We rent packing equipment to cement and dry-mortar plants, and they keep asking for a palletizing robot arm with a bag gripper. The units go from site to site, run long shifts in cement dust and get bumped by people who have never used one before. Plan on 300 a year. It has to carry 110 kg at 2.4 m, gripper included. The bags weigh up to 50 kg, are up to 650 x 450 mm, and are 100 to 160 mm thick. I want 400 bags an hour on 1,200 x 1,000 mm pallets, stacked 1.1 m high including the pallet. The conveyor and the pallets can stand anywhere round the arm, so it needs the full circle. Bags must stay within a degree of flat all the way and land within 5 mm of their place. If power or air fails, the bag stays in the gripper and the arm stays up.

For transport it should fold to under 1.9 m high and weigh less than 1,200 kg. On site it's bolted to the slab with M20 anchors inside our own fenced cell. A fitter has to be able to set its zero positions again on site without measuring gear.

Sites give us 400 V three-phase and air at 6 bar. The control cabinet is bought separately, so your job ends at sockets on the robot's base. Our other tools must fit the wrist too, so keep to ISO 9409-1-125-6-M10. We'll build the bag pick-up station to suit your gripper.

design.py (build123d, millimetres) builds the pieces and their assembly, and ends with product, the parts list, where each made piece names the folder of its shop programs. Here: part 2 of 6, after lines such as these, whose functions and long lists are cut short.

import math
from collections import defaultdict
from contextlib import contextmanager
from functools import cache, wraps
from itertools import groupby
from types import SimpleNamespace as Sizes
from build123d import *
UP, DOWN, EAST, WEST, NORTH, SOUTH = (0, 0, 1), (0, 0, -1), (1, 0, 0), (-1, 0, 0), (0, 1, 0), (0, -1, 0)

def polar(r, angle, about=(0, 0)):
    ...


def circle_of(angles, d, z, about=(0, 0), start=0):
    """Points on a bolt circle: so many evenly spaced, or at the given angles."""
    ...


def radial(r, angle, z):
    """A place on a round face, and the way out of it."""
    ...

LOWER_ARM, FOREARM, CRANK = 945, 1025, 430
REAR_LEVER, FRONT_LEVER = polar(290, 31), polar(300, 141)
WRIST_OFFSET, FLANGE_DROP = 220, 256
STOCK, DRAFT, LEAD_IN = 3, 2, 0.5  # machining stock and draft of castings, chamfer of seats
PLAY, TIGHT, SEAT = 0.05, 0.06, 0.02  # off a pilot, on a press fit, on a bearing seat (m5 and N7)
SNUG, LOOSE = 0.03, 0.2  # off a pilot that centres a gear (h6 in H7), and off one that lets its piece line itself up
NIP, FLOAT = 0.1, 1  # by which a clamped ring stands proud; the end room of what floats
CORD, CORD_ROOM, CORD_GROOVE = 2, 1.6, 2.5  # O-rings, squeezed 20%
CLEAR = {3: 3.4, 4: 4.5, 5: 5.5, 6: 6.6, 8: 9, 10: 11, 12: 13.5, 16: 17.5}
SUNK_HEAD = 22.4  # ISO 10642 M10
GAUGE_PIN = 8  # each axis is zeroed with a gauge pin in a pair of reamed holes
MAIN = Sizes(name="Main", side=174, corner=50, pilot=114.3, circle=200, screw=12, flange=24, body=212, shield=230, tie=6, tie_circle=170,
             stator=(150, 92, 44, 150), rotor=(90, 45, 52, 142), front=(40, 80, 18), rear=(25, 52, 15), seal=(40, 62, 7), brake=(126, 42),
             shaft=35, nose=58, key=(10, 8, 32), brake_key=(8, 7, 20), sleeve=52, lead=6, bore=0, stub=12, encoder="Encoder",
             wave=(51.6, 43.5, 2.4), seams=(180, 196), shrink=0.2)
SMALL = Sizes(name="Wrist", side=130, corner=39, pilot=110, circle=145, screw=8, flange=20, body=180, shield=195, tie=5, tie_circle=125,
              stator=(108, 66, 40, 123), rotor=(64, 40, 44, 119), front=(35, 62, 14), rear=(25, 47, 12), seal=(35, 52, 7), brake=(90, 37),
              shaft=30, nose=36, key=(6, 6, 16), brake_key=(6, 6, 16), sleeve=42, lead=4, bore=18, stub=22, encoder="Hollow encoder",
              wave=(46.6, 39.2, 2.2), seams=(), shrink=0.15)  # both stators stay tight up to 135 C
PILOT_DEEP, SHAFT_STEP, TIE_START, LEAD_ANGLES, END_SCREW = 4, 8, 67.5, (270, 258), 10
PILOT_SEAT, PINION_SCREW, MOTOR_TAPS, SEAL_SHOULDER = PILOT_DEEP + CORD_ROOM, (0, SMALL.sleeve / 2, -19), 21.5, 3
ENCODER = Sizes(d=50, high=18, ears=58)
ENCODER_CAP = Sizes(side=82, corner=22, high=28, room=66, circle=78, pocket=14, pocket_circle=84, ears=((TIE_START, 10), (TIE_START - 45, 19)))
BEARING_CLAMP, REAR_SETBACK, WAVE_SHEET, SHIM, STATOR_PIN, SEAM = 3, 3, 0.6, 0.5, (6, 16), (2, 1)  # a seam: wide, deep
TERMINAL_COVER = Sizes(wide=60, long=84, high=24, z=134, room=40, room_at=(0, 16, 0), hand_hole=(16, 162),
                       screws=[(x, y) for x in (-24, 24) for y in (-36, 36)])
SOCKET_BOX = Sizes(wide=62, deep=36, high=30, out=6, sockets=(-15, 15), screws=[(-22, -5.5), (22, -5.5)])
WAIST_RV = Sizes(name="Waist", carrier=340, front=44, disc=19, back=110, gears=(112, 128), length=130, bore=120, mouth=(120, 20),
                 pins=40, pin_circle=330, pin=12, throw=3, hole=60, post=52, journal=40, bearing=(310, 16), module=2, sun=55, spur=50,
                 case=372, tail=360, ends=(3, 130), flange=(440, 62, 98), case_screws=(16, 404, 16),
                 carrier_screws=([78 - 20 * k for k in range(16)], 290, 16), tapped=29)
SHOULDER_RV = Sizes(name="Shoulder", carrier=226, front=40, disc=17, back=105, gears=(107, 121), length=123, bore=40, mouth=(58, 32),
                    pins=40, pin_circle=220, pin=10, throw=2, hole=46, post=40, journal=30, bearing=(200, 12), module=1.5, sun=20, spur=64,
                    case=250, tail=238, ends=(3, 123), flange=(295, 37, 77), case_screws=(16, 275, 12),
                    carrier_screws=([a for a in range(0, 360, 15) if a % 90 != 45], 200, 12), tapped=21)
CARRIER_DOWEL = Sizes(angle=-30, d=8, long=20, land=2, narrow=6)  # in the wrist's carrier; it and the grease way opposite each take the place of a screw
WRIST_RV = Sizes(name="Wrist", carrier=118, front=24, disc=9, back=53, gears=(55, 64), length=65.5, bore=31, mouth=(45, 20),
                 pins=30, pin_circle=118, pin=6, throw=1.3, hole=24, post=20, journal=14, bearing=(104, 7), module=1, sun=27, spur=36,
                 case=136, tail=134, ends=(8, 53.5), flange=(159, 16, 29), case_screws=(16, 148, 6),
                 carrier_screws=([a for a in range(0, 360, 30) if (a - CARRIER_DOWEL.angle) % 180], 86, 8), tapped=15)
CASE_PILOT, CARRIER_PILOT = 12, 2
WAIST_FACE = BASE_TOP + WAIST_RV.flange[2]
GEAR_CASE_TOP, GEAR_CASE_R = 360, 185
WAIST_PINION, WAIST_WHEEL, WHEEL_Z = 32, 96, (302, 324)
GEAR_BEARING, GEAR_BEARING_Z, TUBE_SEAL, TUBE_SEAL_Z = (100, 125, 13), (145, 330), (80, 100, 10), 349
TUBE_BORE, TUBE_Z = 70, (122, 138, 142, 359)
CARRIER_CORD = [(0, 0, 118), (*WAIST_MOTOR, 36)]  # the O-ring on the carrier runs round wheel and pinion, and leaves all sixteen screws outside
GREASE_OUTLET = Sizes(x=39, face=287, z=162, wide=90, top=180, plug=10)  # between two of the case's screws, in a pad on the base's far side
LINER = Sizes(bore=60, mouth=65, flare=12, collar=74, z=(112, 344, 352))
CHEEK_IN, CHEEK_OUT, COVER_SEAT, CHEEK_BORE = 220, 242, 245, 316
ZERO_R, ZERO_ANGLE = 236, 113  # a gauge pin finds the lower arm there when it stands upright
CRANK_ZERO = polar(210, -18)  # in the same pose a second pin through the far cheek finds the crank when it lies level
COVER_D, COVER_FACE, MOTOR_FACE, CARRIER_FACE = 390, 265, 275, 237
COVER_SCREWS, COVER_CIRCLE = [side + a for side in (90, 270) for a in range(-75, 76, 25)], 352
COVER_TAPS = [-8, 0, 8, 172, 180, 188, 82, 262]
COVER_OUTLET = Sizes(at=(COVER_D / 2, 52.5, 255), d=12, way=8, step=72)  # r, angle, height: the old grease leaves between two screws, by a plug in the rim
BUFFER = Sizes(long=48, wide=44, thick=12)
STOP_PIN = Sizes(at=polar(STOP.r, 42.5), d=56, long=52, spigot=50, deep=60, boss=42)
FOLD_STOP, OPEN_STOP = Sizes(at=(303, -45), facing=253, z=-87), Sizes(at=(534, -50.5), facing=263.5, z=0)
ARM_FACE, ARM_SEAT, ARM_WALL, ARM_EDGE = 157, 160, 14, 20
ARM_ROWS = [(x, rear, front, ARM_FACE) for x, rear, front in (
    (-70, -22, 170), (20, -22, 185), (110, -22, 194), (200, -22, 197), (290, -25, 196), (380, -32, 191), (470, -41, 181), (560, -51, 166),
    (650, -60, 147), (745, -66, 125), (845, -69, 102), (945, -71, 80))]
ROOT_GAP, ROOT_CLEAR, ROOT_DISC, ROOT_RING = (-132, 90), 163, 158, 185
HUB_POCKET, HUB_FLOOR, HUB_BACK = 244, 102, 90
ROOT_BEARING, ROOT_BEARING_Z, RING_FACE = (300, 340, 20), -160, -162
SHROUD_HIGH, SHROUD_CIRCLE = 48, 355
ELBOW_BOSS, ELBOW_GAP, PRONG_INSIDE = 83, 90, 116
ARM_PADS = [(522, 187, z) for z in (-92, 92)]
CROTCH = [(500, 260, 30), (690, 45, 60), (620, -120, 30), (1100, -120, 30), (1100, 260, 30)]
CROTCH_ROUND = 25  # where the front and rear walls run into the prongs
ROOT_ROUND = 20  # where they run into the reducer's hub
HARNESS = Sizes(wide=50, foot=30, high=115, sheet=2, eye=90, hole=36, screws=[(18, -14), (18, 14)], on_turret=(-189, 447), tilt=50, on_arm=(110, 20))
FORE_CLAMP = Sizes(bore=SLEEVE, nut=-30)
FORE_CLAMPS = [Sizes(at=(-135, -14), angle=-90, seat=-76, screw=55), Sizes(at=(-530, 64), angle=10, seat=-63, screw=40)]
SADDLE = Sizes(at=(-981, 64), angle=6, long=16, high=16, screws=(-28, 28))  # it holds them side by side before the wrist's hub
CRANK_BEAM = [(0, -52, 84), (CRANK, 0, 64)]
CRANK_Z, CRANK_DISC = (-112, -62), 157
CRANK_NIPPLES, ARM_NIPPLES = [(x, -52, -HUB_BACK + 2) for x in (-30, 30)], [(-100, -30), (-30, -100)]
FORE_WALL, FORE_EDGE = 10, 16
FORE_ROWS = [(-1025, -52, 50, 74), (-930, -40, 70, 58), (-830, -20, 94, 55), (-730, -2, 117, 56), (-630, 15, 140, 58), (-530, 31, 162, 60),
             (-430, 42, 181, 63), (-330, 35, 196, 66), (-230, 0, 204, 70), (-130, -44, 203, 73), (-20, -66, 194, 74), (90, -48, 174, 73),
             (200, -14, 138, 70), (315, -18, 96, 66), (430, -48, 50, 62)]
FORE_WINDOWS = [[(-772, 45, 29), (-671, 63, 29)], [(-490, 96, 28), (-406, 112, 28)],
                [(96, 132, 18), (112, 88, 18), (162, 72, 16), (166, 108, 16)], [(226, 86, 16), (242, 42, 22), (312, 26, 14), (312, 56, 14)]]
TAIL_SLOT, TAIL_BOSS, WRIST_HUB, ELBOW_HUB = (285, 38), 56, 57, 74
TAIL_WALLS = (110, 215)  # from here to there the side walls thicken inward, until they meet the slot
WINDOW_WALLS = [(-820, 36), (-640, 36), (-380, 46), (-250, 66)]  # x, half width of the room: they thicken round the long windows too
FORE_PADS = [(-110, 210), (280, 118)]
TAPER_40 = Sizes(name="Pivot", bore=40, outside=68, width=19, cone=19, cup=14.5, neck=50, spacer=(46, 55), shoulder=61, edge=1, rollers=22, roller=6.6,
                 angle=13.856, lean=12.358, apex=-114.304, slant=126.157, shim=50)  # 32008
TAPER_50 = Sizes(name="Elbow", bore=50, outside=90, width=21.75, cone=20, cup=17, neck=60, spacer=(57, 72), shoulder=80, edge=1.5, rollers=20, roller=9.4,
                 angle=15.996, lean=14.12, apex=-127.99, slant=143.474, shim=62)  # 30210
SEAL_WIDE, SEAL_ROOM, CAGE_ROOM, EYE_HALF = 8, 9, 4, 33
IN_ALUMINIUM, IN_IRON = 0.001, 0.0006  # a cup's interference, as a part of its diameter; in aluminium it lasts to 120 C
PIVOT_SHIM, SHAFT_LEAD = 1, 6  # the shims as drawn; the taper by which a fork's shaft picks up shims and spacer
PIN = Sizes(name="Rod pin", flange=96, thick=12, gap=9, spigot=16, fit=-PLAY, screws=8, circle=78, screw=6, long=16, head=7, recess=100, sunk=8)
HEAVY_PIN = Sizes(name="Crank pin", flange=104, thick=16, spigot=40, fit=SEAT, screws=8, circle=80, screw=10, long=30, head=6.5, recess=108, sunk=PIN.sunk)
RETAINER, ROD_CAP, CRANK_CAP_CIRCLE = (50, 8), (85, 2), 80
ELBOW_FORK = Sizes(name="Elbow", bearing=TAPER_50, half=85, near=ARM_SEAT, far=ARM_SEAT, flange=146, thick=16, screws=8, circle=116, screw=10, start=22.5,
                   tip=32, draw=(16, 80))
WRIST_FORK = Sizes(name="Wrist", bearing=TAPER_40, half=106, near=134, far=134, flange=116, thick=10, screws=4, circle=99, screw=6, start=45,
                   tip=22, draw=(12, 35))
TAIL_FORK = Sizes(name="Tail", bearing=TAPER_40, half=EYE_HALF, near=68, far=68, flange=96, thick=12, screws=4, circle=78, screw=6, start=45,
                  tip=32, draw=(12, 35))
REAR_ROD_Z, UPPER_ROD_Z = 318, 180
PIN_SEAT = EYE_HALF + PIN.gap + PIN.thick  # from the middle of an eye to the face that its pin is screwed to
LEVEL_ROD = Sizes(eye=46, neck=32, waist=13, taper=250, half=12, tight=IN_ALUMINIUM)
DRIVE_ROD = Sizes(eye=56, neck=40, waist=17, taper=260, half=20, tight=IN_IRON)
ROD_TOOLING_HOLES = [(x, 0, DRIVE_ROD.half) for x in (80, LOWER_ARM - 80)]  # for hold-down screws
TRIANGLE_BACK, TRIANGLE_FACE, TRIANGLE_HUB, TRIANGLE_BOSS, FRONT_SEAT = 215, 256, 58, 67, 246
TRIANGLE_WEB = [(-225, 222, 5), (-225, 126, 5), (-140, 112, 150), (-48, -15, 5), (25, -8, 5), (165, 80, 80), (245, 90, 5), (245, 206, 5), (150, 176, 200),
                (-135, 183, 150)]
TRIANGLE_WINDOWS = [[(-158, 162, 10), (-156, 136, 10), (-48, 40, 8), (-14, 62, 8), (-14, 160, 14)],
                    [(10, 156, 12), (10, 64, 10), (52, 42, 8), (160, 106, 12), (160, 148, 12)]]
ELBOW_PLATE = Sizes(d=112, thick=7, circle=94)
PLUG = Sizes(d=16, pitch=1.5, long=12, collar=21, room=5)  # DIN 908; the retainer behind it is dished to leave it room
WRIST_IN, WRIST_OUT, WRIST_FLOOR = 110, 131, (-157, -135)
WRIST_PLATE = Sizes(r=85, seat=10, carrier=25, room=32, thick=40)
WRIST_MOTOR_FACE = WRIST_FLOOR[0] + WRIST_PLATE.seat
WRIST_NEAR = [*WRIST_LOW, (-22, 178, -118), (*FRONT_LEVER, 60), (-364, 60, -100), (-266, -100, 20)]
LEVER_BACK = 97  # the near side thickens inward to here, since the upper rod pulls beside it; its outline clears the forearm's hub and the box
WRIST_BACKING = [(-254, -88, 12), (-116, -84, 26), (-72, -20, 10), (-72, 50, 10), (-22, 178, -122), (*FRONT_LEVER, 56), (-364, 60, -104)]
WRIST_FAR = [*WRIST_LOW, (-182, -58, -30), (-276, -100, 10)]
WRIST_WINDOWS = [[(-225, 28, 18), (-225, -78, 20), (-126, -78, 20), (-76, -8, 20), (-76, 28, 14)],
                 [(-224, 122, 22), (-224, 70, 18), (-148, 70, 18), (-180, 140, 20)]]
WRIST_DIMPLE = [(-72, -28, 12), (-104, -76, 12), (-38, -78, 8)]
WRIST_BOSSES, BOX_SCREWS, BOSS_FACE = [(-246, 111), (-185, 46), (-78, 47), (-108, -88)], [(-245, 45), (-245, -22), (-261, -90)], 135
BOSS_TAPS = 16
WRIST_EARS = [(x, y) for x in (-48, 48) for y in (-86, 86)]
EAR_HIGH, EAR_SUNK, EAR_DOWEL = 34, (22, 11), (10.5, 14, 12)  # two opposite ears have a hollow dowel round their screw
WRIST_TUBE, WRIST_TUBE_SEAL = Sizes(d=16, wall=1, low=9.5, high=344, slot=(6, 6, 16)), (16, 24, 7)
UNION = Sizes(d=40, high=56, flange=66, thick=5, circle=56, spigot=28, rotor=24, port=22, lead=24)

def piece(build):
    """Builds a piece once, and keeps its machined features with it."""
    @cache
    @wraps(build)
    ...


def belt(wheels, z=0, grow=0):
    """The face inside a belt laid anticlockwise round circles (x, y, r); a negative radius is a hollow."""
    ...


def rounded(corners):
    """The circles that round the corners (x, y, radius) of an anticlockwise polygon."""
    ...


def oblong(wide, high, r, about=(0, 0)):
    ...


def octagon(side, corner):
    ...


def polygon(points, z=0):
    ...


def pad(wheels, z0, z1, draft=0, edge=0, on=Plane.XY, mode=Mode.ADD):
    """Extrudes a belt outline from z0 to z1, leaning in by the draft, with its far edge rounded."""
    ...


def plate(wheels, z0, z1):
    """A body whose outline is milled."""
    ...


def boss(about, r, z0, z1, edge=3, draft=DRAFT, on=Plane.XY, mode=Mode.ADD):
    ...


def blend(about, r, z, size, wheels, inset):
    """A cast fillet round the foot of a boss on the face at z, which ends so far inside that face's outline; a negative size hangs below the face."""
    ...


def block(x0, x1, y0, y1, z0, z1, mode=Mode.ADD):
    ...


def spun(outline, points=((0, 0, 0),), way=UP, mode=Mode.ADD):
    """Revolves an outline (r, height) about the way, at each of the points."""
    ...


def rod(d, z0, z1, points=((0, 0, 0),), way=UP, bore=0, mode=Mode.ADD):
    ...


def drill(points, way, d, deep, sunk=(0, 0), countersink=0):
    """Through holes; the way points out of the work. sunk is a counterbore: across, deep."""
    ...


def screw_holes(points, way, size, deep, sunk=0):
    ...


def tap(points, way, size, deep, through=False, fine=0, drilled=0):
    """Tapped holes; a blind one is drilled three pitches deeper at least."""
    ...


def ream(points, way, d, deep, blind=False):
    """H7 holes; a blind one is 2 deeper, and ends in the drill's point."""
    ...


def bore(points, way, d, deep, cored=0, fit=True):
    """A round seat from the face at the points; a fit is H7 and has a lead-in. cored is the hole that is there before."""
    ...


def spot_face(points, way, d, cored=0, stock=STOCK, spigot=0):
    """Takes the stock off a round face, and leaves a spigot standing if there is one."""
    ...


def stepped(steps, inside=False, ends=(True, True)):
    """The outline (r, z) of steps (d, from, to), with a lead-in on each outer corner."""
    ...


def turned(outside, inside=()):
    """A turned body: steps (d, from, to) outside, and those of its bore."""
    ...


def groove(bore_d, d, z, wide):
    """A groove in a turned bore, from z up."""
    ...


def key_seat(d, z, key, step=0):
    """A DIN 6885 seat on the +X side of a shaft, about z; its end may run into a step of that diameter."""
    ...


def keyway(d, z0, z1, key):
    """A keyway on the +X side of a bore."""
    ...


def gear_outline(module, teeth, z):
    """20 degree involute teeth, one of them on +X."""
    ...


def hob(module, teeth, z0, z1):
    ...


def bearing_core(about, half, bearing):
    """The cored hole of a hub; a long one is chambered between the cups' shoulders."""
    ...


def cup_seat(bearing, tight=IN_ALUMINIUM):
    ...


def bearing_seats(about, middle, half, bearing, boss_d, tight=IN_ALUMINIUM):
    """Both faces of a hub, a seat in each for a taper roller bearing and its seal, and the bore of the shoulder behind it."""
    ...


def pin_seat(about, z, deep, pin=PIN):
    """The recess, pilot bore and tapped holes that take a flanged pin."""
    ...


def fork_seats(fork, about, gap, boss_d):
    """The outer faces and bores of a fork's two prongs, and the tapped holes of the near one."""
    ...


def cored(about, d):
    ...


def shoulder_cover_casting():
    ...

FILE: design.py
@piece
def make_shoulder_cover():
    angles, circle, size = SHOULDER_RV.carrier_screws
    low, (outlet, out) = CARRIER_FACE - CARRIER_PILOT, radial(*COVER_OUTLET.at)
    with BuildPart() as cover:
        add(shoulder_cover_casting())
        spot_face([(0, 0, low)], DOWN, CHEEK_BORE + 10, 66)
        spot_face([(0, 0, COVER_SEAT)], DOWN, COVER_D + 4, stock=COVER_SEAT - low, spigot=CHEEK_BORE - LOOSE)
        bore([(0, 0, low)], DOWN, SHOULDER_RV.carrier, CARRIER_PILOT, 66)
        bore([(0, 0, CARRIER_FACE)], DOWN, MAIN.pilot, CORD_ROOM, 66, fit=False)
        spot_face([(0, 0, MOTOR_FACE)], UP, 250, 66)
        bore([(0, 0, MOTOR_FACE)], UP, MAIN.pilot, PILOT_SEAT, 66)
        screw_holes(circle_of(COVER_SCREWS, COVER_CIRCLE, COVER_FACE), UP, 12, COVER_FACE - COVER_SEAT, 8)
        screw_holes(circle_of(angles, circle, MOTOR_FACE), UP, size, MOTOR_FACE - CARRIER_FACE, 13)
        tap(circle_of(4, MAIN.circle, MOTOR_FACE, start=45), UP, MAIN.screw, MOTOR_TAPS)
        tap(circle_of(COVER_TAPS, COVER_CIRCLE, COVER_FACE + 2), UP, 10, COVER_FACE + 2 - COVER_SEAT, through=True)
        tap([outlet], out, COVER_OUTLET.d, GREASE_OUTLET.plug + 4, fine=PLUG.pitch, drilled=COVER_OUTLET.step)
        drill([tuple(Vector(outlet) - Vector(out) * COVER_OUTLET.step)], out, COVER_OUTLET.way, COVER_D / 2 - COVER_OUTLET.step - 33)
    return cover.part


def box_sections(rows, edge, draft, wall=0):
    """Rounded box sections along X, whose top and underside are crowned for draft; with a wall, those of the room inside."""
    sections = []
    for x, low, high, half in rows:
        r, crown = edge - wall, 25
        fall, side = (half - edge) * math.tan(math.radians(draft)), half - edge
        sections.append(Plane.YZ * belt([(low + edge + fall, -side, r), (high - edge - fall, -side, r), *[(high - crown, 0, crown)] * (not wall),
                                         (high - edge - fall, side, r), (low + edge + fall, side, r), *[(low + crown, 0, crown)] * (not wall)], x))
    return sections


@cache
def lower_arm_room(wall):
    with BuildPart() as room:
        loft(box_sections(ARM_ROWS, ARM_EDGE, 1.3, wall))
        block(95, 720, -300, 300, -300, 300, Mode.INTERSECT)
    return room.part


@cache
def lower_arm_skin():
    with BuildPart() as skin:
        loft(box_sections(ARM_ROWS, ARM_EDGE, 1.3))
    return skin.part


ARM_BRACKET_SCREWS = [(HARNESS.on_arm[0] - x, HARNESS.on_arm[1] + y) for x, y in HARNESS.screws]


@cache
def lower_arm_casting():
    elbow = (LOWER_ARM, 0)
    with BuildPart() as arm:
        add(lower_arm_skin())
        add(lower_arm_room(ARM_WALL), mode=Mode.SUBTRACT)
        for side in (-1, 1):
            pad(rounded(CROTCH), 0, side * PRONG_INSIDE, edge=CROTCH_ROUND, mode=Mode.SUBTRACT)
        pad([(0, 0, ROOT_CLEAR), (-90, -10, 120), (130, -90, 72)], -200, ROOT_GAP[1] + 36, edge=ROOT_ROUND, mode=Mode.SUBTRACT)
        boss((0, 0), ROOT_DISC, 124, ARM_SEAT + STOCK, 3, 0)
        boss((0, 0), 138, 125, HUB_BACK, 10, 4)
        boss((0, 0), ROOT_RING, RING_FACE - STOCK, ROOT_GAP[0], 3, 0)
        boss(elbow, ELBOW_BOSS, ELBOW_GAP, ELBOW_FORK.near + STOCK, 5, 0)
        boss(elbow, ELBOW_BOSS, -ELBOW_GAP, -ELBOW_FORK.far - STOCK, 5, 0)
        boss((800, 136), 13, 55, 76, 2, 0, Plane.XZ)
        boss((0, 0), HUB_POCKET / 2, ARM_SEAT + STOCK, HUB_FLOOR, 6, 0, mode=Mode.SUBTRACT)
        for about in ARM_BRACKET_SCREWS:  # they keep the tapped holes out of the grease
            boss(about, 9, HUB_FLOOR - 1, HUB_FLOOR + 6, 2)
        spun([(0, -22), (28, -22), (22, 0), (0, 0)], ARM_PADS, NORTH)
        for stop, deep in ((FOLD_STOP, 34), (OPEN_STOP, 12)):  # ribs across the rear wall
            for side in (-1, 1):
                pad(oblong(deep, BUFFER.long + 14, 4, (-deep / 2, 0)), 0, side * (BUFFER.wide / 2 + 3 - stop.z), on=Plane((*stop.at, 0), polar(1, stop.facing), UP))
        boss(STOP_PIN.at, STOP_PIN.boss, RING_FACE - STOCK, RING_FACE + STOP_PIN.deep, 3, 0)
        rod(ROOT_BEARING[1] - 10, -200, ROOT_GAP[0] + 2, mode=Mode.SUBTRACT)
        rod(STOP_PIN.spigot - 8, -STOCK, STOP_PIN.deep, [(*STOP_PIN.at, RING_FACE)], mode=Mode.SUBTRACT)
        cored(elbow, TAPER_50.neck - 8)
    return arm.part


def reducer_seat(side, way, d):
    """The face, pilot and tapped holes for a shoulder reducer's case."""
    count, circle, size = SHOULDER_RV.case_screws
    spot_face([(0, 0, side * ARM_SEAT)], way, d, HUB_POCKET)
    bore([(0, 0, side * ARM_SEAT)], way, SHOULDER_RV.case, CASE_PILOT + 2, HUB_POCKET)
    tap(circle_of(count, circle, side * ARM_SEAT), way, size, 24)


@piece
def make_lower_arm():
    with BuildPart() as arm:
        add(lower_arm_casting())
        reducer_seat(1, UP, 2 * ROOT_DISC + 4)
        tap([(*at, HUB_FLOOR) for at in ARM_NIPPLES], UP, 8, HUB_FLOOR - HUB_BACK, through=True)
        tap([(*at, HUB_BACK) for at in ARM_BRACKET_SCREWS], DOWN, 6, 10)
        spot_face([(0, 0, RING_FACE)], DOWN, 2 * ROOT_RING + 4, ROOT_BEARING[1] - 10)
        bore([(0, 0, RING_FACE)], DOWN, ROOT_BEARING[1] + PLAY, ROOT_BEARING_Z + ROOT_BEARING[2] + FLOAT - RING_FACE, ROOT_BEARING[1] - 10)
        ream([(*polar(ZERO_R, ZERO_ANGLE - 90), -ARM_FACE)], DOWN, GAUGE_PIN, ARM_WALL)
        spot_face([(*STOP_PIN.at, RING_FACE)], DOWN, 2 * STOP_PIN.boss + 4, STOP_PIN.spigot - 8)
        bore([(*STOP_PIN.at, RING_FACE)], DOWN, STOP_PIN.spigot, STOP_PIN.deep + 0.5, STOP_PIN.spigot - 8)
        tap(circle_of(8, SHROUD_CIRCLE, RING_FACE), DOWN, 5, 12)
        fork_seats(ELBOW_FORK, (LOWER_ARM, 0), ELBOW_GAP, 2 * ELBOW_BOSS)
    return arm.part


@cache
def crank_casting():
    parting = CRANK_Z[0]
    with BuildPart() as crank:
        pad(CRANK_BEAM, *CRANK_Z, DRAFT, 6)
        boss((0, 0), 140, parting, -HUB_BACK, 8)
        boss((CRANK, 0), 61, CRANK_Z[1] - 8, -PIN_SEAT + PIN.sunk)
        boss((0, 0), CRANK_DISC, parting, -ARM_SEAT - STOCK, 0)
        boss((0, 0), HUB_POCKET / 2 + 1, -ARM_SEAT - STOCK, -HUB_FLOOR, 6, 1.5, mode=Mode.SUBTRACT)
        pad([(0, -52, 64), (315, -14, 46)], CRANK_Z[1], -HUB_BACK + 2, 5, 6, mode=Mode.SUBTRACT)
        cored((CRANK, 0), TAPER_40.neck - 8)
    return crank.part


@piece
def make_crank():
    shoulder = ROOT_BEARING_Z + ROOT_BEARING[2]
    with BuildPart() as crank:
        add(crank_casting())
        reducer_seat(-1, DOWN, 2 * CRANK_DISC + 4)
        spot_face([(0, 0, shoulder)], DOWN, ROOT_BEARING[0] + 38, stock=ROOT_BEARING[2], spigot=ROOT_BEARING[0])
        pin_seat((CRANK, 0), -PIN_SEAT, HEAVY_PIN.spigot + 2, HEAVY_PIN)
        ream([(*CRANK_ZERO, CRANK_Z[0])], DOWN, GAUGE_PIN, -HUB_BACK + 2 - CRANK_Z[0])
        tap(CRANK_NIPPLES, UP, 8, HUB_FLOOR - HUB_BACK + 2, through=True)
    return crank.part


@cache
def forearm_room(wall):
    with BuildPart() as room:
        loft(box_sections(FORE_ROWS, FORE_EDGE, DRAFT, wall))
        slot, wide = TAIL_SLOT[1] + FORE_WALL - wall, ELBOW_HUB + 2 - wall
        windows = [(x, z + FORE_WALL - wall) for x, z in WINDOW_WALLS]
        half = [(-FOREARM + 50, wide), *windows, (TAIL_WALLS[0], wide), (TAIL_WALLS[1], slot), (TAIL_SLOT[0] + 90, slot)]
        extrude(Plane.XZ * polygon(half + [(x, -z) for x, z in reversed(half)]), 300, both=True, mode=Mode.INTERSECT)
    return room.part


@cache
def forearm_skin():
    with BuildPart() as skin:
        loft(box_sections(FORE_ROWS, FORE_EDGE, DRAFT))
        for x, r, half in ((-FOREARM, WRIST_HUB, WRIST_FORK.half), (CRANK, TAIL_BOSS, TAIL_FORK.near)):
            hub((x, 0), r, half + STOCK)
        for x, y in FORE_PADS:
            spun([(0, -20), (19, -20), (14, 0), (0, 0)], [(x, y, 0)], NORTH)
    return skin.part


def hub(about, r, half):
    """A hub that is drafted both ways from the middle plane."""
    end = r - half * math.tan(math.radians(1.5))
    spun([(0, -half), (end, -half), (r, 0), (end, half), (0, half)], [(*about, 0)])


FORE_CABLE_WAYS = [(-915, 40, 100), (-135, -80, 10)]  # x, and from and to in y
SADDLE_SEAT = Plane((*SADDLE.at, 0), polar(1, SADDLE.angle), polar(1, SADDLE.angle + 90))


@cache
def forearm_casting():
    with BuildPart() as arm:
        add(forearm_skin())
        add(forearm_room(FORE_WALL), mode=Mode.SUBTRACT)
        hub((0, 0), ELBOW_HUB, ELBOW_FORK.half + STOCK)
        for clamp in FORE_CLAMPS:
            for z in (FORE_CLAMP.nut, clamp.seat):
                boss(clamp.at, 9, clamp.seat + 8, z, 1)
        pad(oblong(SADDLE.long + 4, 2 * SADDLE.screws[1] + 16, 4), -14, 0, on=SADDLE_SEAT)
        for window in FORE_WINDOWS:
            pad(window, -100, 100, mode=Mode.SUBTRACT)
        for x, y0, y1 in FORE_CABLE_WAYS:
            pad([(x - 18, 0, 28), (x + 18, 0, 28)], -y1, -y0, on=Plane.XZ, mode=Mode.SUBTRACT)
        pad(rounded([(TAIL_SLOT[0] - 60, -90, 5), (520, -90, 5), (520, 120, 5), (380, 120, 5), (340, 10, 20), (TAIL_SLOT[0], 10, 20)]), -TAIL_SLOT[1],
            TAIL_SLOT[1], mode=Mode.SUBTRACT)
        bearing_core((-FOREARM, 0), WRIST_FORK.half, TAPER_40)
        bearing_core((0, 0), ELBOW_FORK.half, TAPER_50)
        cored((CRANK, 0), TAPER_40.neck - 8)
    return arm.part


@piece
def make_forearm():
    with BuildPart() as arm:
        add(forearm_casting())
        bearing_seats((-FOREARM, 0), 0, WRIST_FORK.half, TAPER_40, 2 * WRIST_HUB)
        bearing_seats((0, 0), 0, ELBOW_FORK.half, TAPER_50, 2 * ELBOW_HUB)
        fork_seats(TAIL_FORK, (CRANK, 0), TAIL_SLOT[1], 2 * TAIL_BOSS)
        for clamp in FORE_CLAMPS:
            screw_holes([(*clamp.at, clamp.seat)], DOWN, 6, FORE_CLAMP.nut - clamp.seat)
        tap([tuple(SADDLE_SEAT.from_local_coords((0, y))) for y in SADDLE.screws], tuple(SADDLE_SEAT.z_dir), 6, 17)
    return arm.part


@cache
def triangle_casting():
    back = TRIANGLE_BACK + 2
    with BuildPart() as triangle:
        pad(rounded(TRIANGLE_WEB), back, TRIANGLE_FACE, DRAFT)
        for window in TRIANGLE_WINDOWS:
            pad(rounded(window), TRIANGLE_FACE, back, DRAFT, mode=Mode.SUBTRACT)
        fillet(triangle.edges().group_by(Axis.Z)[-1], 3)
        for about, r, top, edge in (((0, 0), TRIANGLE_HUB + 1, TRIANGLE_BACK + 2 * EYE_HALF + STOCK, 0), (FRONT_LEVER, TRIANGLE_BOSS, FRONT_SEAT + 18, 5),
                                    (REAR_LEVER, TRIANGLE_BOSS, REAR_ROD_Z - PIN_SEAT + PIN.sunk, 5)):
            boss(about, r, back, top, edge)
        boss((0, 0), TRIANGLE_HUB - 4, back, TRIANGLE_BACK - STOCK, 0)
        blend(REAR_LEVER, TRIANGLE_BOSS - 2, TRIANGLE_FACE, 10, rounded(TRIANGLE_WEB), 4.5)
        boss(FRONT_LEVER, 56, FRONT_SEAT + 18, FRONT_SEAT + PIN.sunk, 0, 20, mode=Mode.SUBTRACT)
        bearing_core((0, 0), EYE_HALF, TAPER_40)
        cored(FRONT_LEVER, TAPER_40.neck - 8)
        cored(REAR_LEVER, TAPER_40.neck - 8)
    return triangle.part


@piece
def make_triangle():
    with BuildPart() as triangle:
        add(triangle_casting())
        bearing_seats((0, 0), TRIANGLE_BACK + EYE_HALF, EYE_HALF, TAPER_40, 2 * TRIANGLE_HUB, IN_IRON)
        pin_seat(FRONT_LEVER, FRONT_SEAT, FRONT_SEAT - TRIANGLE_BACK)
        pin_seat(REAR_LEVER, REAR_ROD_Z - PIN_SEAT, PIN.spigot + 2)
        tap(circle_of(4, ELBOW_PLATE.circle, TRIANGLE_BACK + 2 * EYE_HALF), UP, 6, 15)
    return triangle.part


def rod_casting(shape, long):
    """A slim shank that widens toward an eye at each end."""
    edge = [(0, -shape.neck - 3, 6), (shape.taper, -shape.waist, 600), (long - shape.taper, -shape.waist, 600), (long, -shape.neck - 3, 6)]
    outline = rounded(edge + [(x, -y, r) for x, y, r in reversed(edge)])
    with BuildPart() as casting:
        for side in (-1, 1):
            pad(outline, 0, side * shape.half, DRAFT, 4)
        for x in (0, long):
            hub((x, 0), shape.eye, EYE_HALF + STOCK)
            for side in (-1, 1):
                blend((x, 0), shape.eye - 1, side * shape.half, side * 12, outline, 5)
            bearing_core((x, 0), EYE_HALF, TAPER_40)
    return casting.part


def link_rod(shape, long, screwed_cap=False):
    with BuildPart() as link:
        add(rod_casting(shape, long))
        for x in (0, long):
            bearing_seats((x, 0), 0, EYE_HALF, TAPER_40, 2 * shape.eye, shape.tight)
        if screwed_cap:
            tap(circle_of(8, CRANK_CAP_CIRCLE, EYE_HALF), UP, 4, 11)
            drill(ROD_TOOLING_HOLES, UP, 8, 2 * shape.half)
    return link.part


@piece
def make_drive_rod():
    return link_rod(DRIVE_ROD, LOWER_ARM, screwed_cap=True)


@piece
def make_rear_rod():
    return link_rod(LEVEL_ROD, LOWER_ARM)


@piece
def make_upper_rod():
    return link_rod(LEVEL_ROD, FOREARM)


@cache
def wrist_housing_casting():
    under, floor = WRIST_FLOOR
    with BuildPart() as housing:
        pad(WRIST_NEAR, WRIST_IN, WRIST_OUT, DRAFT, 4)
        pad(WRIST_FAR, -WRIST_IN, -WRIST_OUT, DRAFT, 4)
        pad(rounded([(-284, under + 6, 4), (-96, under + 6, 38), (-40, -100, 4), (-54, -86, 4), (-104, floor, 20), (-284, floor, 4)]), -WRIST_IN - 1,
            WRIST_IN + 1)
        for side in (-1, 1):  # the sides sweep into the floor
            extrude(Plane.ZY.offset(120) * polygon([(side * 84, floor - 1), (side * (WRIST_IN + 1), floor - 1),
                                                    (side * (WRIST_IN + 1), floor + 28)]), 160, WEST)
        pad(rounded([(-WRIST_OUT - 0.5, under + 3, 44), (WRIST_OUT + 0.5, under + 3, 44), (WRIST_OUT + 0.5, 300, 5), (-WRIST_OUT - 0.5, 300, 5)]), -100, 400,
            on=Plane.ZY, mode=Mode.INTERSECT)
        rod(32, -STOCK, EAR_HIGH, [(x - WRIST_OFFSET, under, z) for x, z in WRIST_EARS], NORTH)
        pad(oblong(200, SMALL.side + 8, 14, (-WRIST_OFFSET - 31, 0)), 100, 170, on=Plane.XZ, mode=Mode.SUBTRACT)
        for side in (-1, 1):
            boss((0, 0), 55, side * (WRIST_OUT - 1), side * (WRIST_FORK.near + STOCK), 0)
        boss(FRONT_LEVER, 55, WRIST_OUT - 1, UPPER_ROD_Z - PIN_SEAT + PIN.sunk, 1)
        pad(WRIST_BACKING, WRIST_IN + 1, LEVER_BACK, DRAFT, 3)
        for about in WRIST_BOSSES + BOX_SCREWS:
            boss(about, 17, WRIST_OUT - 1, BOSS_FACE, 1, 20)
        for window in WRIST_WINDOWS:
            pad(rounded(window), BOSS_FACE + 1, LEVER_BACK - 1, DRAFT, mode=Mode.SUBTRACT)
        pad(rounded(WRIST_DIMPLE), WRIST_OUT + 1, WRIST_OUT - 10, 12, 3, mode=Mode.SUBTRACT)
        cored((0, 0), TAPER_40.neck - 8)
        cored(FRONT_LEVER, TAPER_40.neck - 8)
    return housing.part


@piece
def make_wrist_housing():
    ears = [(x - WRIST_OFFSET, WRIST_FLOOR[0], z) for x, z in WRIST_EARS]
    with BuildPart() as housing:
        add(wrist_housing_casting())
        fork_seats(WRIST_FORK, (0, 0), WRIST_IN, 114)
        pin_seat(FRONT_LEVER, UPPER_ROD_Z - PIN_SEAT, PIN.spigot + 2)
        tap([(*at, BOSS_FACE) for at in WRIST_BOSSES + BOX_SCREWS], UP, 8, BOSS_TAPS)
        spot_face(ears, SOUTH, 40)
        bore(ears[::3], SOUTH, EAR_DOWEL[1] + SNUG, EAR_DOWEL[2] / 2 + 0.5)
        tap(ears, SOUTH, 10, EAR_HIGH, through=True)
    return housing.part


# ======== Pivots ========
def pin_holes(p):
    screw_holes(circle_of(p.screws, p.circle, p.thick), UP, p.screw, p.thick, p.head)


def flanged_pin(p):
    """z = 0 is the face that it is screwed to."""
    shoulder, end = PIN_SEAT - EYE_HALF + SEAL_ROOM, PIN_SEAT + EYE_HALF - SEAL_ROOM - 0.5
    with BuildPart() as pin:
        turned([(TAPER_40.neck + p.fit, -p.spigot, 0), (p.flange, 0, p.thick), (TAPER_40.neck, p.thick, shoulder), (TAPER_40.bore + SEAT, shoulder, end)])
        pin_holes(p)
        tap([(0, 0, end)], UP, 10, 20)
    return pin.part


@piece
def make_rod_pin():
    return flanged_pin(PIN)


@piece
def make_crank_pin():
    return flanged_pin(HEAVY_PIN)


@piece
def make_through_pin():
    """It passes through the triangle to the upper rod behind it."""
    middle = UPPER_ROD_Z - FRONT_SEAT
    shoulder, end = middle + EYE_HALF - SEAL_ROOM, middle - EYE_HALF + SEAL_ROOM + 0.5
    with BuildPart() as pin:
        turned([(TAPER_40.bore + SEAT, end, shoulder), (TAPER_40.neck - PLAY, shoulder, 0), (PIN.flange, 0, PIN.thick)])
        pin_holes(PIN)
        tap(circle_of(2, PIN.circle, PIN.thick, start=67.5), UP, 6, PIN.thick, through=True)  # for jacking screws
        tap([(0, 0, end)], DOWN, 10, 20)
    return pin.part


def fork_shaft(fork, stub=()):
    """From the near prong through both bearings; the elbow's goes on outward as a stub for the triangle."""
    b, back, top = fork.bearing, fork.half - SEAL_ROOM, fork.near + fork.thick
    with BuildPart() as shaft:
        turned([(b.bore - 10 - PLAY, -back - fork.tip, -back + 1 - SHAFT_LEAD), (b.bore + SEAT, -back + 1, back), (b.neck - PLAY, back, fork.near),
                (fork.flange, fork.near, top), *stub])
        screw_holes(circle_of(fork.screws, fork.circle, top, start=fork.start), UP, fork.screw, fork.thick, fork.screw)
        tap([(0, 0, -back - fork.tip)], DOWN, fork.draw[0], 2 * fork.draw[0] + 2)
        if stub:
            bore([(0, 0, stub[-1][2])], UP, 31, PLUG.room, fit=False)
            tap([(0, 0, stub[-1][2] - PLUG.room)], UP, 10, 20)
    return shaft.part


def fork_sleeve(fork):
    """It slides in the far prong, clear of its face, and a screw in the shaft's end draws it against cones and spacer"""
    b, back, top, size = fork.bearing, fork.half - SEAL_ROOM, fork.far + fork.thick, fork.draw[0]
    floor = back + fork.tip + 2 * FLOAT
    with BuildPart() as sleeve:
        turned([(fork.flange, -top, -fork.far - FLOAT), (b.neck - PLAY, -fork.far - FLOAT, -back)],
               [(b.bore - 10, -floor, -back - SHAFT_LEAD), (b.bore, -back - SHAFT_LEAD, -back)])
        screw_holes([(0, 0, -top)], DOWN, size, top - floor, size)
    return sleeve.part


@piece
def make_elbow_shaft():
    shoulder = TRIANGLE_BACK + SEAL_ROOM
    top = ELBOW_FORK.near + ELBOW_FORK.thick
    return fork_shaft(ELBOW_FORK, [(94, top, TRIANGLE_BACK - 3), (TAPER_40.neck, TRIANGLE_BACK - 3, shoulder),
                                   (TAPER_40.bore + SEAT, shoulder, TRIANGLE_BACK + 2 * EYE_HALF - SEAL_ROOM - 0.5)])


@piece
def make_wrist_shaft():
    return fork_shaft(WRIST_FORK)


@piece
def make_tail_shaft():
    return fork_shaft(TAIL_FORK)


@piece
def make_elbow_sleeve():
    return fork_sleeve(ELBOW_FORK)


@piece
def make_wrist_sleeve():
    return fork_sleeve(WRIST_FORK)


@piece
def make_tail_sleeve():
    return fork_sleeve(TAIL_FORK)


def bearing_spacer(b, half):
    """Between two cones with the shims, so that the screw clamps solid. Its ends clear the cages, and its body passes through a seated cup"""
    end, body, (neck, d) = half - SEAL_ROOM - b.cone - PIVOT_SHIM / 2, half - SEAL_ROOM - b.width - CAGE_ROOM, b.spacer
    with BuildPart() as spacer:
        turned([(neck, -end, -body), (d, -body, body), (neck, body, end)], [(b.bore + 0.2, -end, end)])
    return spacer.part


def pivot_shim(b):
    return b.bore, b.shim, PIVOT_SHIM


@piece
def make_eye_spacer():
    return bearing_spacer(TAPER_40, EYE_HALF)

@piece
def make_elbow_spacer():
    return bearing_spacer(TAPER_50, ELBOW_FORK.half)


@piece
def make_wrist_spacer():
    return bearing_spacer(TAPER_40, WRIST_FORK.half)


@piece
def make_retainer():
    with BuildPart() as retainer:
        turned([(RETAINER[0], 0, RETAINER[1])])
        drill([(0, 0, RETAINER[1])], UP, CLEAR[10], RETAINER[1], countersink=SUNK_HEAD)
    return retainer.part


@piece
def make_dished_retainer():
    (d, thick), floor = RETAINER, RETAINER[1] - PLUG.room
    with BuildPart() as retainer:
        turned([(30, -PLUG.room, 0), (d, 0, thick)], [(25, floor, thick)])
        drill([(0, 0, floor)], UP, CLEAR[10], thick, countersink=SUNK_HEAD)
    return retainer.part


@piece
def make_rod_cap():
    with BuildPart() as cap:
        turned([(cup_seat(TAPER_40) + TIGHT, -7, 0), (ROD_CAP[0], 0, ROD_CAP[1])], [(62, -7, 0)])
    return cap.part


@piece
def make_crank_cap():
    with BuildPart() as cap:
        turned([(cup_seat(TAPER_40, IN_IRON) - PLAY, -5, 0), (92, 0, 7)], [(62, -5, 0)])
        screw_holes(circle_of(8, CRANK_CAP_CIRCLE, 7), UP, 4, 7, 4)
    return cap.part


@piece
def make_elbow_plate():
    with BuildPart() as body:
        turned([(cup_seat(TAPER_40, IN_IRON) - PLAY, -5, 0), (ELBOW_PLATE.d, 0, ELBOW_PLATE.thick)], [(62, -5, 0)])
        screw_holes(circle_of(4, ELBOW_PLATE.circle, ELBOW_PLATE.thick), UP, 6, ELBOW_PLATE.thick, 4)
        tap([(0, 0, ELBOW_PLATE.thick)], UP, PLUG.d, ELBOW_PLATE.thick, through=True, fine=PLUG.pitch)
    return body.part


@piece
def make_bearing_shroud():
    """It guards the gap to the far cheek. The root bearing floats under it, as the two reducers alone place arm and crank along their axis."""
    low = RING_FACE - ROOT_BEARING_Z + FLOAT
    with BuildPart() as shroud:
        turned([(ROOT_BEARING[1] - 0.1, low, 0), (2 * ROOT_RING - 2, 0, SHROUD_HIGH)], [(ROOT_BEARING[1] - 12, low, SHROUD_HIGH)])
        screw_holes(circle_of(8, SHROUD_CIRCLE, SHROUD_HIGH), UP, 5, SHROUD_HIGH, 18)
    return shroud.part


@piece
def make_stop_pin():
    with BuildPart() as pin:
        turned([(STOP_PIN.spigot + TIGHT, -STOP_PIN.deep, 0), (STOP_PIN.d, 0, STOP_PIN.long)])
    return pin.part


# ======== Waist gearing ========
@piece
def make_cable_tube():
    d, (z0, z1, z2, z3) = TUBE_SEAL[0], TUBE_Z
    with BuildPart() as tube:
        turned([(d + TIGHT, z0, z1), (d + 8, z1, z2), (d, z2, z3)], [(TUBE_BORE, z0, LINER.z[1]), (LINER.collar, LINER.z[1], z3)])
    return tube.part


@piece
def make_tube_liner():
    """It hangs in the cable tube by its collar, and its flared mouth stands out below the steel."""
    low, collar, top = LINER.z
    with BuildPart() as liner:
        turned([(TUBE_BORE - 0.5, low, collar), (LINER.collar + 0.1, collar, top)], [(LINER.mouth, low, low + 1), (LINER.bore, low + LINER.flare, top)])
    return liner.part


@piece
def make_centre_gear():
    rv, (seat, _, wide), (low, high) = WAIST_RV, GEAR_BEARING, GEAR_BEARING_Z
    sun = (WAIST_FACE - rv.gears[1] - 2, WAIST_FACE - rv.gears[0] + 1)
    with BuildPart() as gear:
        turned([(seat + SEAT, low, low + wide), (seat + 4, low + wide, sun[0]), (rv.module * (rv.sun + 2), *sun), (seat + 2, sun[1], WHEEL_Z[0]),
                (rv.module * (WAIST_WHEEL + 2), *WHEEL_Z), (seat + 6, WHEEL_Z[1], high), (seat + SEAT, high, high + wide)], [(85, low, high + wide)])
        hob(rv.module, rv.sun, *sun)
        hob(rv.module, WAIST_WHEEL, *WHEEL_Z)
    return gear.part


@piece
def make_waist_pinion():
    end, top = -MAIN.nose - 1, WHEEL_Z[1] + 1 - GEAR_CASE_TOP
    with BuildPart() as pinion:
        turned([(WAIST_RV.module * (WAIST_PINION + 2), end, top), (MAIN.sleeve, top, -SHAFT_STEP)], [(MAIN.shaft, end, -SHAFT_STEP)])
        keyway(MAIN.shaft, end, -SHAFT_STEP, MAIN.key)
        hob(WAIST_RV.module, WAIST_PINION, end, top)
    return pinion.part


def input_pinion(m, rv, gap):
    """A keyed sleeve on the motor's shaft, with a stem that reaches through the reducer to its spur gears."""
    end, top, floor = -gap - rv.gears[1] - 1, -gap - rv.gears[0] + 1, -m.nose - 1
    with BuildPart() as pinion:
        turned([(rv.module * (rv.sun + 2), end, top), (math.floor(rv.module * (rv.sun - 3)), top, floor - 6), (m.sleeve, floor - 6, -SHAFT_STEP)],
               [(m.bore, end, floor)] * bool(m.bore) + [(m.shaft, floor, -SHAFT_STEP)])
        if m.bore:
            tap([PINION_SCREW], NORTH, 6, (m.sleeve - m.shaft) / 2 + 1, through=True)
        else:
            screw_holes([(0, 0, end)], DOWN, END_SCREW, floor - end)
        groove(m.shaft, m.shaft + m.key[1], floor, 6)  # the keyway's single-tooth broach runs out here and drops its chips
        keyway(m.shaft, floor + 6, -SHAFT_STEP, m.key)
        hob(rv.module, rv.sun, end, top)
    return pinion.part


@piece
def make_shoulder_pinion():
    return input_pinion(MAIN, SHOULDER_RV, MOTOR_FACE - CARRIER_FACE)


@piece
def make_wrist_pinion():
    return input_pinion(SMALL, WRIST_RV, WRIST_PLATE.carrier)


# ======== Servo motors ========
def brake_shaft(m):
    return m.rear[0] + 5


def brake_key_z(m):
    return m.body - PILOT_DEEP - m.brake[1] + 11


def nose_key_z(m):
    return -SHAFT_STEP - 3 - m.key[2] / 2


def socket_box_y(m):
    """Where the socket box's inner face lies."""
    return -max(m.side / 2 + SOCKET_BOX.out - SOCKET_BOX.deep, ENCODER_CAP.side / 2 + 2)


def lead_ways(m):
    """Where the leads of the winding and of the brake pass between brake and housing."""
    return [polar((m.stator[0] - 6 + m.brake[0]) / 4, angle) for angle in LEAD_ANGLES]


def front_bearing_z(m):
    """The front bearing stands a little proud of the flange's spigot, where its clamp ring grips it."""
    return m.flange + PILOT_DEEP + NIP - m.front[2]


def rear_seat(m):
    """From the rear bearing's shoulder to the floor behind its wave washer and shim."""
    return m.body - REAR_SETBACK, m.body - REAR_SETBACK + m.rear[2] + m.wave[2] + SHIM


def clamp_bore(m):
    return m.front[1] - 8


def clamp_screws(m, z):
    return circle_of(4, m.front[1] + 12, z, start=45)


def stator_pin(m):
    return 0, -m.side / 2, m.stator[3] - 30


def motor_flange(m):
    top = m.flange + PILOT_DEEP
    with BuildPart() as flange:
        plate(oblong(m.side, m.side, 16), -PILOT_DEEP, top)
        spot_face([(0, 0, 0)], DOWN, 1.4 * m.side, stock=PILOT_DEEP, spigot=m.pilot - SNUG)
        spot_face([(0, 0, m.flange)], UP, 1.4 * m.side, stock=PILOT_DEEP, spigot=m.stator[0] - SNUG)
        bore([(0, 0, top)], UP, m.front[1] - SEAT, top - front_bearing_z(m))
        bore([(0, 0, front_bearing_z(m))], UP, m.seal[1] - 2 * SEAL_SHOULDER, front_bearing_z(m) + PILOT_DEEP + 0.5, fit=False)
        bore([(0, 0, -PILOT_DEEP)], DOWN, *m.seal[1:], m.seal[1] - 2 * SEAL_SHOULDER)  # the grease presses the seal onto its shoulder
        tap(clamp_screws(m, top), UP, 4, 11)
        screw_holes(circle_of(4, m.circle, m.flange, start=45), UP, m.screw, m.flange)
        screw_holes(circle_of(4, m.tie_circle, 0, start=TIE_START), DOWN, m.tie, m.flange, m.tie + 1)
    return flange.part


def bearing_clamp(m):
    with BuildPart() as ring:
        rod(m.front[1] + 24, 0, BEARING_CLAMP, bore=clamp_bore(m))
        screw_holes(clamp_screws(m, BEARING_CLAMP), UP, 4, BEARING_CLAMP)
    return ring.part


def wave_washer(m):
    outside, inside, high = m.wave
    rise = (high - WAVE_SHEET) / 2
    rims = [Edge.make_spline([(*polar(d / 2, a), rise + polar(rise, 3 * a)[0]) for a in range(0, 360, 10)], periodic=True) for d in (inside, outside)]
    with BuildPart() as washer:
        extrude(Face.make_surface_from_curves(*rims), WAVE_SHEET, UP)
    return washer.part


def rear_shim(m):
    return plain_ring(m.rear[1] - 10, m.rear[1] - 2 * PLAY, SHIM)


def seam_floor(m, z):
    return polygon(octagon(m.side - 2 * SEAM[1], m.corner), z).outer_wire()


def motor_housing(m):
    d = m.stator[0]
    with BuildPart() as housing:
        extrude(polygon(octagon(m.side, m.corner), m.flange), m.body - m.flange, UP)
        inside = [(d, m.flange, m.stator[3]), (d - 6, m.stator[3], m.body)]
        spun([(0, m.flange), *stepped(inside, True), (0, m.body)], mode=Mode.SUBTRACT)
        for z, way in ((m.flange, DOWN), (m.body, UP)):
            tap(circle_of(4, m.tie_circle, z, start=TIE_START), way, m.tie, 16)
        ream([stator_pin(m)], SOUTH, STATOR_PIN[0], (m.side - d) / 2 + 1)
        for z in m.seams:  # the seams of the brake's housing are milled into the one extrusion
            extrude(Face(belt([(0, 0, m.side)], z).outer_wire(), [seam_floor(m, z)]), SEAM[0], UP, mode=Mode.SUBTRACT)
        if m is MAIN:  # the winding's leads are joined through this hole
            drill([(0, -m.side / 2, TERMINAL_COVER.hand_hole[1])], SOUTH, TERMINAL_COVER.hand_hole[0], (m.side - d) / 2 + 4)
            tap([(x, -m.side / 2, TERMINAL_COVER.z + y) for x, y in TERMINAL_COVER.screws], SOUTH, 4, 9)
    return housing.part


def motor_shaft(m):
    d, z, end, seat = m.rotor[1], m.rotor[3], m.shield + ENCODER.high - 6, WRIST_TUBE_SEAL[2] - m.nose
    hollow = [(WRIST_TUBE_SEAL[1], -m.nose, seat), (m.bore, seat, end)] if m.bore else ()
    front, rear = front_bearing_z(m) + m.front[2], rear_seat(m)[0]
    with BuildPart() as shaft:
        turned([(m.shaft - SEAT, -m.nose, -SHAFT_STEP), (m.front[0] + SEAT / 2, -SHAFT_STEP, front), (d - PLAY, front, z), (d + 4, z, z + 6),
                (brake_shaft(m), z + 6, rear), (m.rear[0] + SEAT / 2, rear, rear + m.rear[2]), (m.stub, rear + m.rear[2], end)], hollow)
        key_seat(m.shaft, nose_key_z(m), m.key)
        key_seat(brake_shaft(m), brake_key_z(m), m.brake_key)
        if not hollow:
            tap([(0, 0, -m.nose)], DOWN, END_SCREW, 2 * END_SCREW + 3)
    return shaft.part


def end_shield(m):
    under, floor = m.body - PILOT_DEEP, rear_seat(m)[1]
    with BuildPart() as shield:
        plate(rounded([(x, y, 4) for x, y in octagon(m.side, m.corner)]), under, m.shield)
        spot_face([(0, 0, m.body)], DOWN, 1.15 * m.side, stock=PILOT_DEEP, spigot=m.stator[0] - 6 - PLAY)
        bore([(0, 0, under)], DOWN, m.rear[1], floor - under)  # the rear bearing slides in it
        bore([(0, 0, floor)], DOWN, m.rear[1] - 12, m.shield - floor + 0.5, fit=False)
        tap(circle_of(3, m.brake[0] - 12, under, start=90), DOWN, 5, 10)
        screw_holes(circle_of(4, m.tie_circle, m.shield, start=TIE_START), UP, m.tie, m.shield - m.body, m.tie + 1)
        tap(circle_of(2, ENCODER.ears, m.shield) + circle_of(8, ENCODER_CAP.circle, m.shield, start=TIE_START), UP, 3, 8)
        tap([(x, socket_box_y(m) + y, m.shield) for x, y in SOCKET_BOX.screws], UP, 4, 9)
        drill([(*at, m.shield) for at in lead_ways(m)], UP, m.lead + 1, m.shield - under)
    return shield.part


@piece
def make_main_motor_flange():
    return motor_flange(MAIN)


@piece
def make_wrist_motor_flange():
    return motor_flange(SMALL)


@piece
def make_main_bearing_clamp():
    return bearing_clamp(MAIN)


@piece
def make_wrist_bearing_clamp():
    return bearing_clamp(SMALL)


@piece
def make_main_wave_washer():
    return wave_washer(MAIN)


@piece
def make_wrist_wave_washer():
    return wave_washer(SMALL)


@piece
def make_terminal_cover():
    t = TERMINAL_COVER
    with BuildPart() as cover:
        plate(oblong(t.wide, t.long, 5), 0, t.high)
        bore([t.room_at], DOWN, t.room, t.high - 4, fit=False)
        bore([t.room_at], DOWN, t.room + 2 * CORD, CORD_ROOM, t.room, fit=False)
        screw_holes([(*at, t.high) for at in t.screws], UP, 4, t.high, 6)
    return cover.part


@piece
def make_main_motor_housing():
    return motor_housing(MAIN)


@piece
def make_wrist_motor_housing():
    return motor_housing(SMALL)


@piece
def make_main_motor_shaft():
    return motor_shaft(MAIN)


@piece
def make_wrist_motor_shaft():
    return motor_shaft(SMALL)


@piece
def make_main_end_shield():
    return end_shield(MAIN)


@piece
def make_wrist_end_shield():
    return end_shield(SMALL)


def encoder_cap(m):
    c = ENCODER_CAP
    with BuildPart() as cap:
        plate(rounded([(x, y, 4) for x, y in octagon(c.side, c.corner)]), 0, c.high)
        bore([(0, 0, 0)], DOWN, c.room, c.high - (9 if m.bore else 4), fit=False)
        bore([(0, 0, 0)], DOWN, c.room + 2 * CORD, CORD_ROOM, c.room, fit=False)
        if m.bore:
            bore([(0, 0, c.high)], UP, UNION.spigot, 9.5)
            tap(circle_of(4, UNION.circle, c.high, start=45), UP, 4, 9, through=True)
        for start, ear in c.ears:  # the screws lie in pockets at the corners
            bore(circle_of(4, c.pocket_circle, c.high, start=start), UP, c.pocket, c.high - ear, fit=False)
            screw_holes(circle_of(4, c.circle, ear, start=start), UP, 3, ear)
        drill([(0, -c.side / 2, ENCODER.high / 2)], SOUTH, 10, (c.side - c.room) / 2 + 1)
    return cap.part


@piece
def make_encoder_cap():
    return encoder_cap(MAIN)


@piece
def make_hollow_encoder_cap():
    return encoder_cap(SMALL)


def lead_sleeve(m):
    """It seals the encoder's lead from the cap's wall, at z = 0, to the socket box."""
    gap = -socket_box_y(m) - ENCODER_CAP.side / 2
    with BuildPart() as sleeve:
        spun([(4, -7), (5.2, -7), (5.2, 0), (8, 0), (8, gap + 0.3), (4, gap + 0.3)])
    return sleeve.part


@piece
def make_main_lead_sleeve():
    return lead_sleeve(MAIN)


@piece
def make_wrist_lead_sleeve():
    return lead_sleeve(SMALL)


def stator(m):
    d, inner, z0, z1 = m.stator
    with BuildPart() as pack:
        rod(d + m.shrink, z0, z1, bore=inner)
        rod(STATOR_PIN[0], -STATOR_PIN[1] - 0.5, 0, [stator_pin(m)], SOUTH, mode=Mode.SUBTRACT)
        rod(d - 16, z0 - 5, z1 + 8, bore=inner + 6)  # winding heads
    return pack.part


def rotor(m):
    with BuildPart() as magnets:
        rod(m.rotor[0], *m.rotor[2:], bore=m.rotor[1])
    return magnets.part


def brake(m):
    """Coil, armature and pressure plate, hanging from the end shield at z = 0."""
    d, high = m.brake
    with BuildPart() as body:
        rod(d, -high, 0, bore=brake_shaft(m) + 16)
        rod(d - 22, -high + 5, -high + 12, mode=Mode.SUBTRACT)
        screw_holes(circle_of(3, d - 12, -high, start=90), DOWN, 5, high)
    return body.part


def brake_disc(m):
    d, high = m.brake
    with BuildPart() as disc:
        rod(brake_shaft(m) + 14, -high, -high + 22, bore=brake_shaft(m))
        rod(d - 24, -high + 5.1, -high + 11.9, bore=brake_shaft(m))
        keyway(brake_shaft(m), -high, 0, m.brake_key)
    return disc.part


@piece
def make_main_stator():
    return stator(MAIN)


@piece
def make_wrist_stator():
    return stator(SMALL)


@piece
def make_main_rotor():
    return rotor(MAIN)


@piece
def make_wrist_rotor():
    return rotor(SMALL)


@piece
def make_main_brake():
    return brake(MAIN)


@piece
def make_wrist_brake():
    return brake(SMALL)


@piece
def make_main_brake_disc():
    return brake_disc(MAIN)


@piece
def make_wrist_brake_disc():
    return brake_disc(SMALL)


def encoder(m):
    with BuildPart() as case:
        rod(ENCODER.d, 0, ENCODER.high)
        pad(oblong(ENCODER.ears + 7, 8, 3), 0, 2)
        rod(m.stub + 8, 0, ENCODER.high if m.bore else 8, mode=Mode.SUBTRACT)
        rod(42, 8, ENCODER.high - 4, mode=Mode.SUBTRACT)
        screw_holes(circle_of(2, ENCODER.ears, 2), UP, 3, 2)
    return case.part


def encoder_disc(m):
    with BuildPart() as disc:
        rod(m.stub + 7.8, 1, 10, bore=m.stub)
        rod(40, 10, 12, bore=m.stub)
    return disc.part


@piece
def make_encoder():
    return encoder(MAIN)


@piece
def make_hollow_encoder():
    return encoder(SMALL)


@piece
def make_encoder_disc():
    return encoder_disc(MAIN)


@piece
def make_hollow_encoder_disc():
    return encoder_disc(SMALL)


SOCKET_MOUTHS = [(x, -SOCKET_BOX.deep, SOCKET_BOX.high / 2) for x in SOCKET_BOX.sockets]


@piece
def make_socket_box():
    s = SOCKET_BOX
    with BuildPart() as box:
        pad(oblong(s.wide, s.deep, 3, (0, -s.deep / 2)), 0, s.high, edge=2)
        rod(23, 0, 10, SOCKET_MOUTHS, SOUTH)
        screw_holes([(*at, s.high) for at in s.screws], UP, 4, s.high, 7)
    return box.part


def plug_nut():
    """The coupling nut of an M23 plug."""
    spun([(11.5, 1), (13.5, 1), (14, 2), (14, 15), (12, 17), (0, 17), (0, 10), (11.5, 10)])


@piece
def make_straight_plug():
    with BuildPart() as plug:
        plug_nut()
        spun([(0, 17), (12, 17), (12, 36), (13, 37), (13, 46), (9, 54), (0, 54)])
    return plug.part


@piece
def make_angled_plug():
    with BuildPart() as plug:
        plug_nut()
        boss((0, 0), 12.5, 17, 38, 6, 0)
        spun([(0, 0), (10, 0), (10, 34), (11, 35), (11, 44), (8, 52), (0, 52)], [(0, 0, 26)], SOUTH)
    return plug.part


# ======== Cycloidal reducers, bought ========
def reducer_layout(rv):
    """The eccentric shafts' circle, the heights of the two discs, and where the carrier's back flange begins."""
    return rv.module * (rv.sun + rv.spur), (rv.front + 0.5, rv.front + rv.disc + 1), rv.front + 2 * rv.disc + 1.5


def reducer_case(rv):
    circle, _, hold = reducer_layout(rv)
    (d, z0, z1), (count, bolts, size) = rv.flange, rv.case_screws
    pilot, inner, lip = (rv.case - PLAY) / 2, (rv.carrier + 1) / 2, (circle + rv.module * (rv.spur + 2)) / 2 + 1
    start, end = rv.ends
    hood = [(lip, end), (lip, rv.back + 0.5)] * (end > rv.gears[0])  # round the spur gears
    with BuildPart() as case:
        spun([(inner, start), (pilot, start), (pilot, z1 + CASE_PILOT), (rv.tail / 2, z1 + CASE_PILOT + 1), (rv.tail / 2, end), *hood,
              (inner, rv.back + 0.5), (inner, hold), (rv.pin_circle / 2, hold), (rv.pin_circle / 2, rv.front), (inner, rv.front)])
        rod(d, z0, z1, bore=rv.case - 2)
        rod(rv.case + 1, z1 + 4, z1 + 7, bore=rv.case - 2 * CORD_ROOM, mode=Mode.SUBTRACT)  # O-ring groove
        if rv is WAIST_RV:
            spun([(180, 22), (196, 22), (d / 2 - 4, z0), (180, z0)])
            rod(30, 0, z0, circle_of(count, bolts, 0), mode=Mode.SUBTRACT)
        screw_holes(circle_of(count, bolts, z0), DOWN, size, z1 - z0)
        rod(rv.pin, rv.front, hold, circle_of(rv.pins, rv.pin_circle, 0))
    return case.part


def reducer_carrier(rv):
    circle, _, hold = reducer_layout(rv)
    (seat, wide), (angles, bolts, size) = rv.bearing, rv.carrier_screws
    pilot = (rv.carrier - (PLAY if rv is WAIST_RV else SNUG)) / 2
    with BuildPart() as carrier:
        spun([(rv.mouth[0] / 2, 0), (pilot, 0), (pilot, rv.front - wide), (seat / 2, rv.front - wide), (seat / 2, rv.front),
              (rv.bore / 2, rv.front), (rv.bore / 2, rv.mouth[1] + 1), (rv.mouth[0] / 2, rv.mouth[1])])
        rod(rv.post, rv.front, hold, circle_of(3, circle, 0, start=60))
        spun([(rv.bore / 2, hold), (seat / 2, hold), (seat / 2, hold + wide), (rv.carrier / 2, hold + wide), (rv.carrier / 2, rv.back), (rv.bore / 2, rv.back)])
        rod(rv.journal + PLAY, rv.front - wide, rv.back, circle_of(3, circle, 0), mode=Mode.SUBTRACT)
        tap(circle_of(angles, bolts, 0), DOWN, size, rv.tapped)
        if rv is WRIST_RV:
            ream(circle_of([CARRIER_DOWEL.angle], bolts, 0), DOWN, CARRIER_DOWEL.d, CARRIER_DOWEL.long / 2, blind=True)
    return carrier.part


def reducer_bearing(rv):
    with BuildPart() as ring:
        rod(rv.carrier + 1, 0, rv.bearing[1] - PLAY, bore=rv.bearing[0] + PLAY)
    return ring.part


def eccentric_shaft(rv):
    _, discs, _ = reducer_layout(rv)
    with BuildPart() as shaft:
        rod(rv.journal, rv.front - rv.bearing[1] + PLAY, rv.length)
        rod(rv.hole - PLAY, 0, rv.disc, [(rv.throw, 0, discs[0]), (-rv.throw, 0, discs[1])])
        extrude(gear_outline(rv.module, rv.spur, rv.gears[0]), rv.gears[1] - rv.gears[0], UP)
    return shaft.part


def cycloid_disc(rv):
    """One lobe fewer than the case has pins: the path of a pin's centre, less the pin's radius."""
    def flank(turn):
        t = 360 * turn
        centre = Vector(polar(rv.pin_circle / 2, t)) - Vector(polar(rv.throw, rv.pins * t))
        outward = Vector(polar(rv.pin_circle / 2, t)) - Vector(polar(rv.throw * rv.pins, rv.pins * t))
        return centre - outward.normalized() * (rv.pin / 2 + 0.2)

    lobes, arcs = rv.pins - 1, [(-0.1, 0, 0.1), (0.1, 0.18, 0.27), (0.27, 0.5, 0.73), (0.73, 0.82, 0.9)]
    with BuildPart() as disc:
        extrude(Face(Wire([Edge.make_three_point_arc(*[flank((k + t) / lobes) for t in arc]) for k in range(lobes) for arc in arcs])), rv.disc, UP)
        rod(rv.hole, 0, rv.disc, circle_of(6, reducer_layout(rv)[0], 0), mode=Mode.SUBTRACT)
        rod(rv.bore + 2 * rv.throw, 0, rv.disc, mode=Mode.SUBTRACT)
    return disc.part


O_RINGS = {**{rv.name: rv.case - 3.5 for rv in (WAIST_RV, SHOULDER_RV, WRIST_RV)}, **{f"{m.name} motor": int(m.pilot) - 2 * CORD for m in (MAIN, SMALL)},
           "Cap": ENCODER_CAP.room, "Cover": TERMINAL_COVER.room, "Tube": WRIST_TUBE.d - 0.5}


@cache
def o_ring(place):
    with BuildPart() as ring:
        Torus((O_RINGS[place] + CORD) / 2, CORD / 2)
    return ring.part


@piece
def make_carrier_o_ring():
    """As it lies in its groove."""
    path = belt(CARRIER_CORD).outer_wire()
    with BuildPart() as ring:
        sweep(Face(Wire.make_circle(CORD / 2, Plane(path @ 0, UP, path % 0))), path)
    return ring.part


@piece
def make_waist_reducer_case():
    return reducer_case(WAIST_RV)


@piece
def make_shoulder_reducer_case():
    return reducer_case(SHOULDER_RV)


@piece
def make_wrist_reducer_case():
    return reducer_case(WRIST_RV)


@piece
def make_waist_reducer_carrier():
    return reducer_carrier(WAIST_RV)


@piece
def make_shoulder_reducer_carrier():
    return reducer_carrier(SHOULDER_RV)


@piece
def make_wrist_reducer_carrier():
    return reducer_carrier(WRIST_RV)


@piece
def make_waist_reducer_bearing():
    return reducer_bearing(WAIST_RV)


@piece
def make_shoulder_reducer_bearing():
    return reducer_bearing(SHOULDER_RV)


@piece
def make_wrist_reducer_bearing():
    return reducer_bearing(WRIST_RV)


@piece
def make_waist_eccentric_shaft():
    return eccentric_shaft(WAIST_RV)


@piece
def make_shoulder_eccentric_shaft():
    return eccentric_shaft(SHOULDER_RV)


@piece
def make_wrist_eccentric_shaft():
    return eccentric_shaft(WRIST_RV)


@piece
def make_waist_cycloid_disc():
    return cycloid_disc(WAIST_RV)


@piece
def make_shoulder_cycloid_disc():
    return cycloid_disc(SHOULDER_RV)


@piece
def make_wrist_cycloid_disc():
    return cycloid_disc(WRIST_RV)


# ======== Wrist ========
FLANGE_FACE = FLANGE_DROP + WRIST_MOTOR_FACE - WRIST_PLATE.carrier  # from the wrist reducer's mounting face
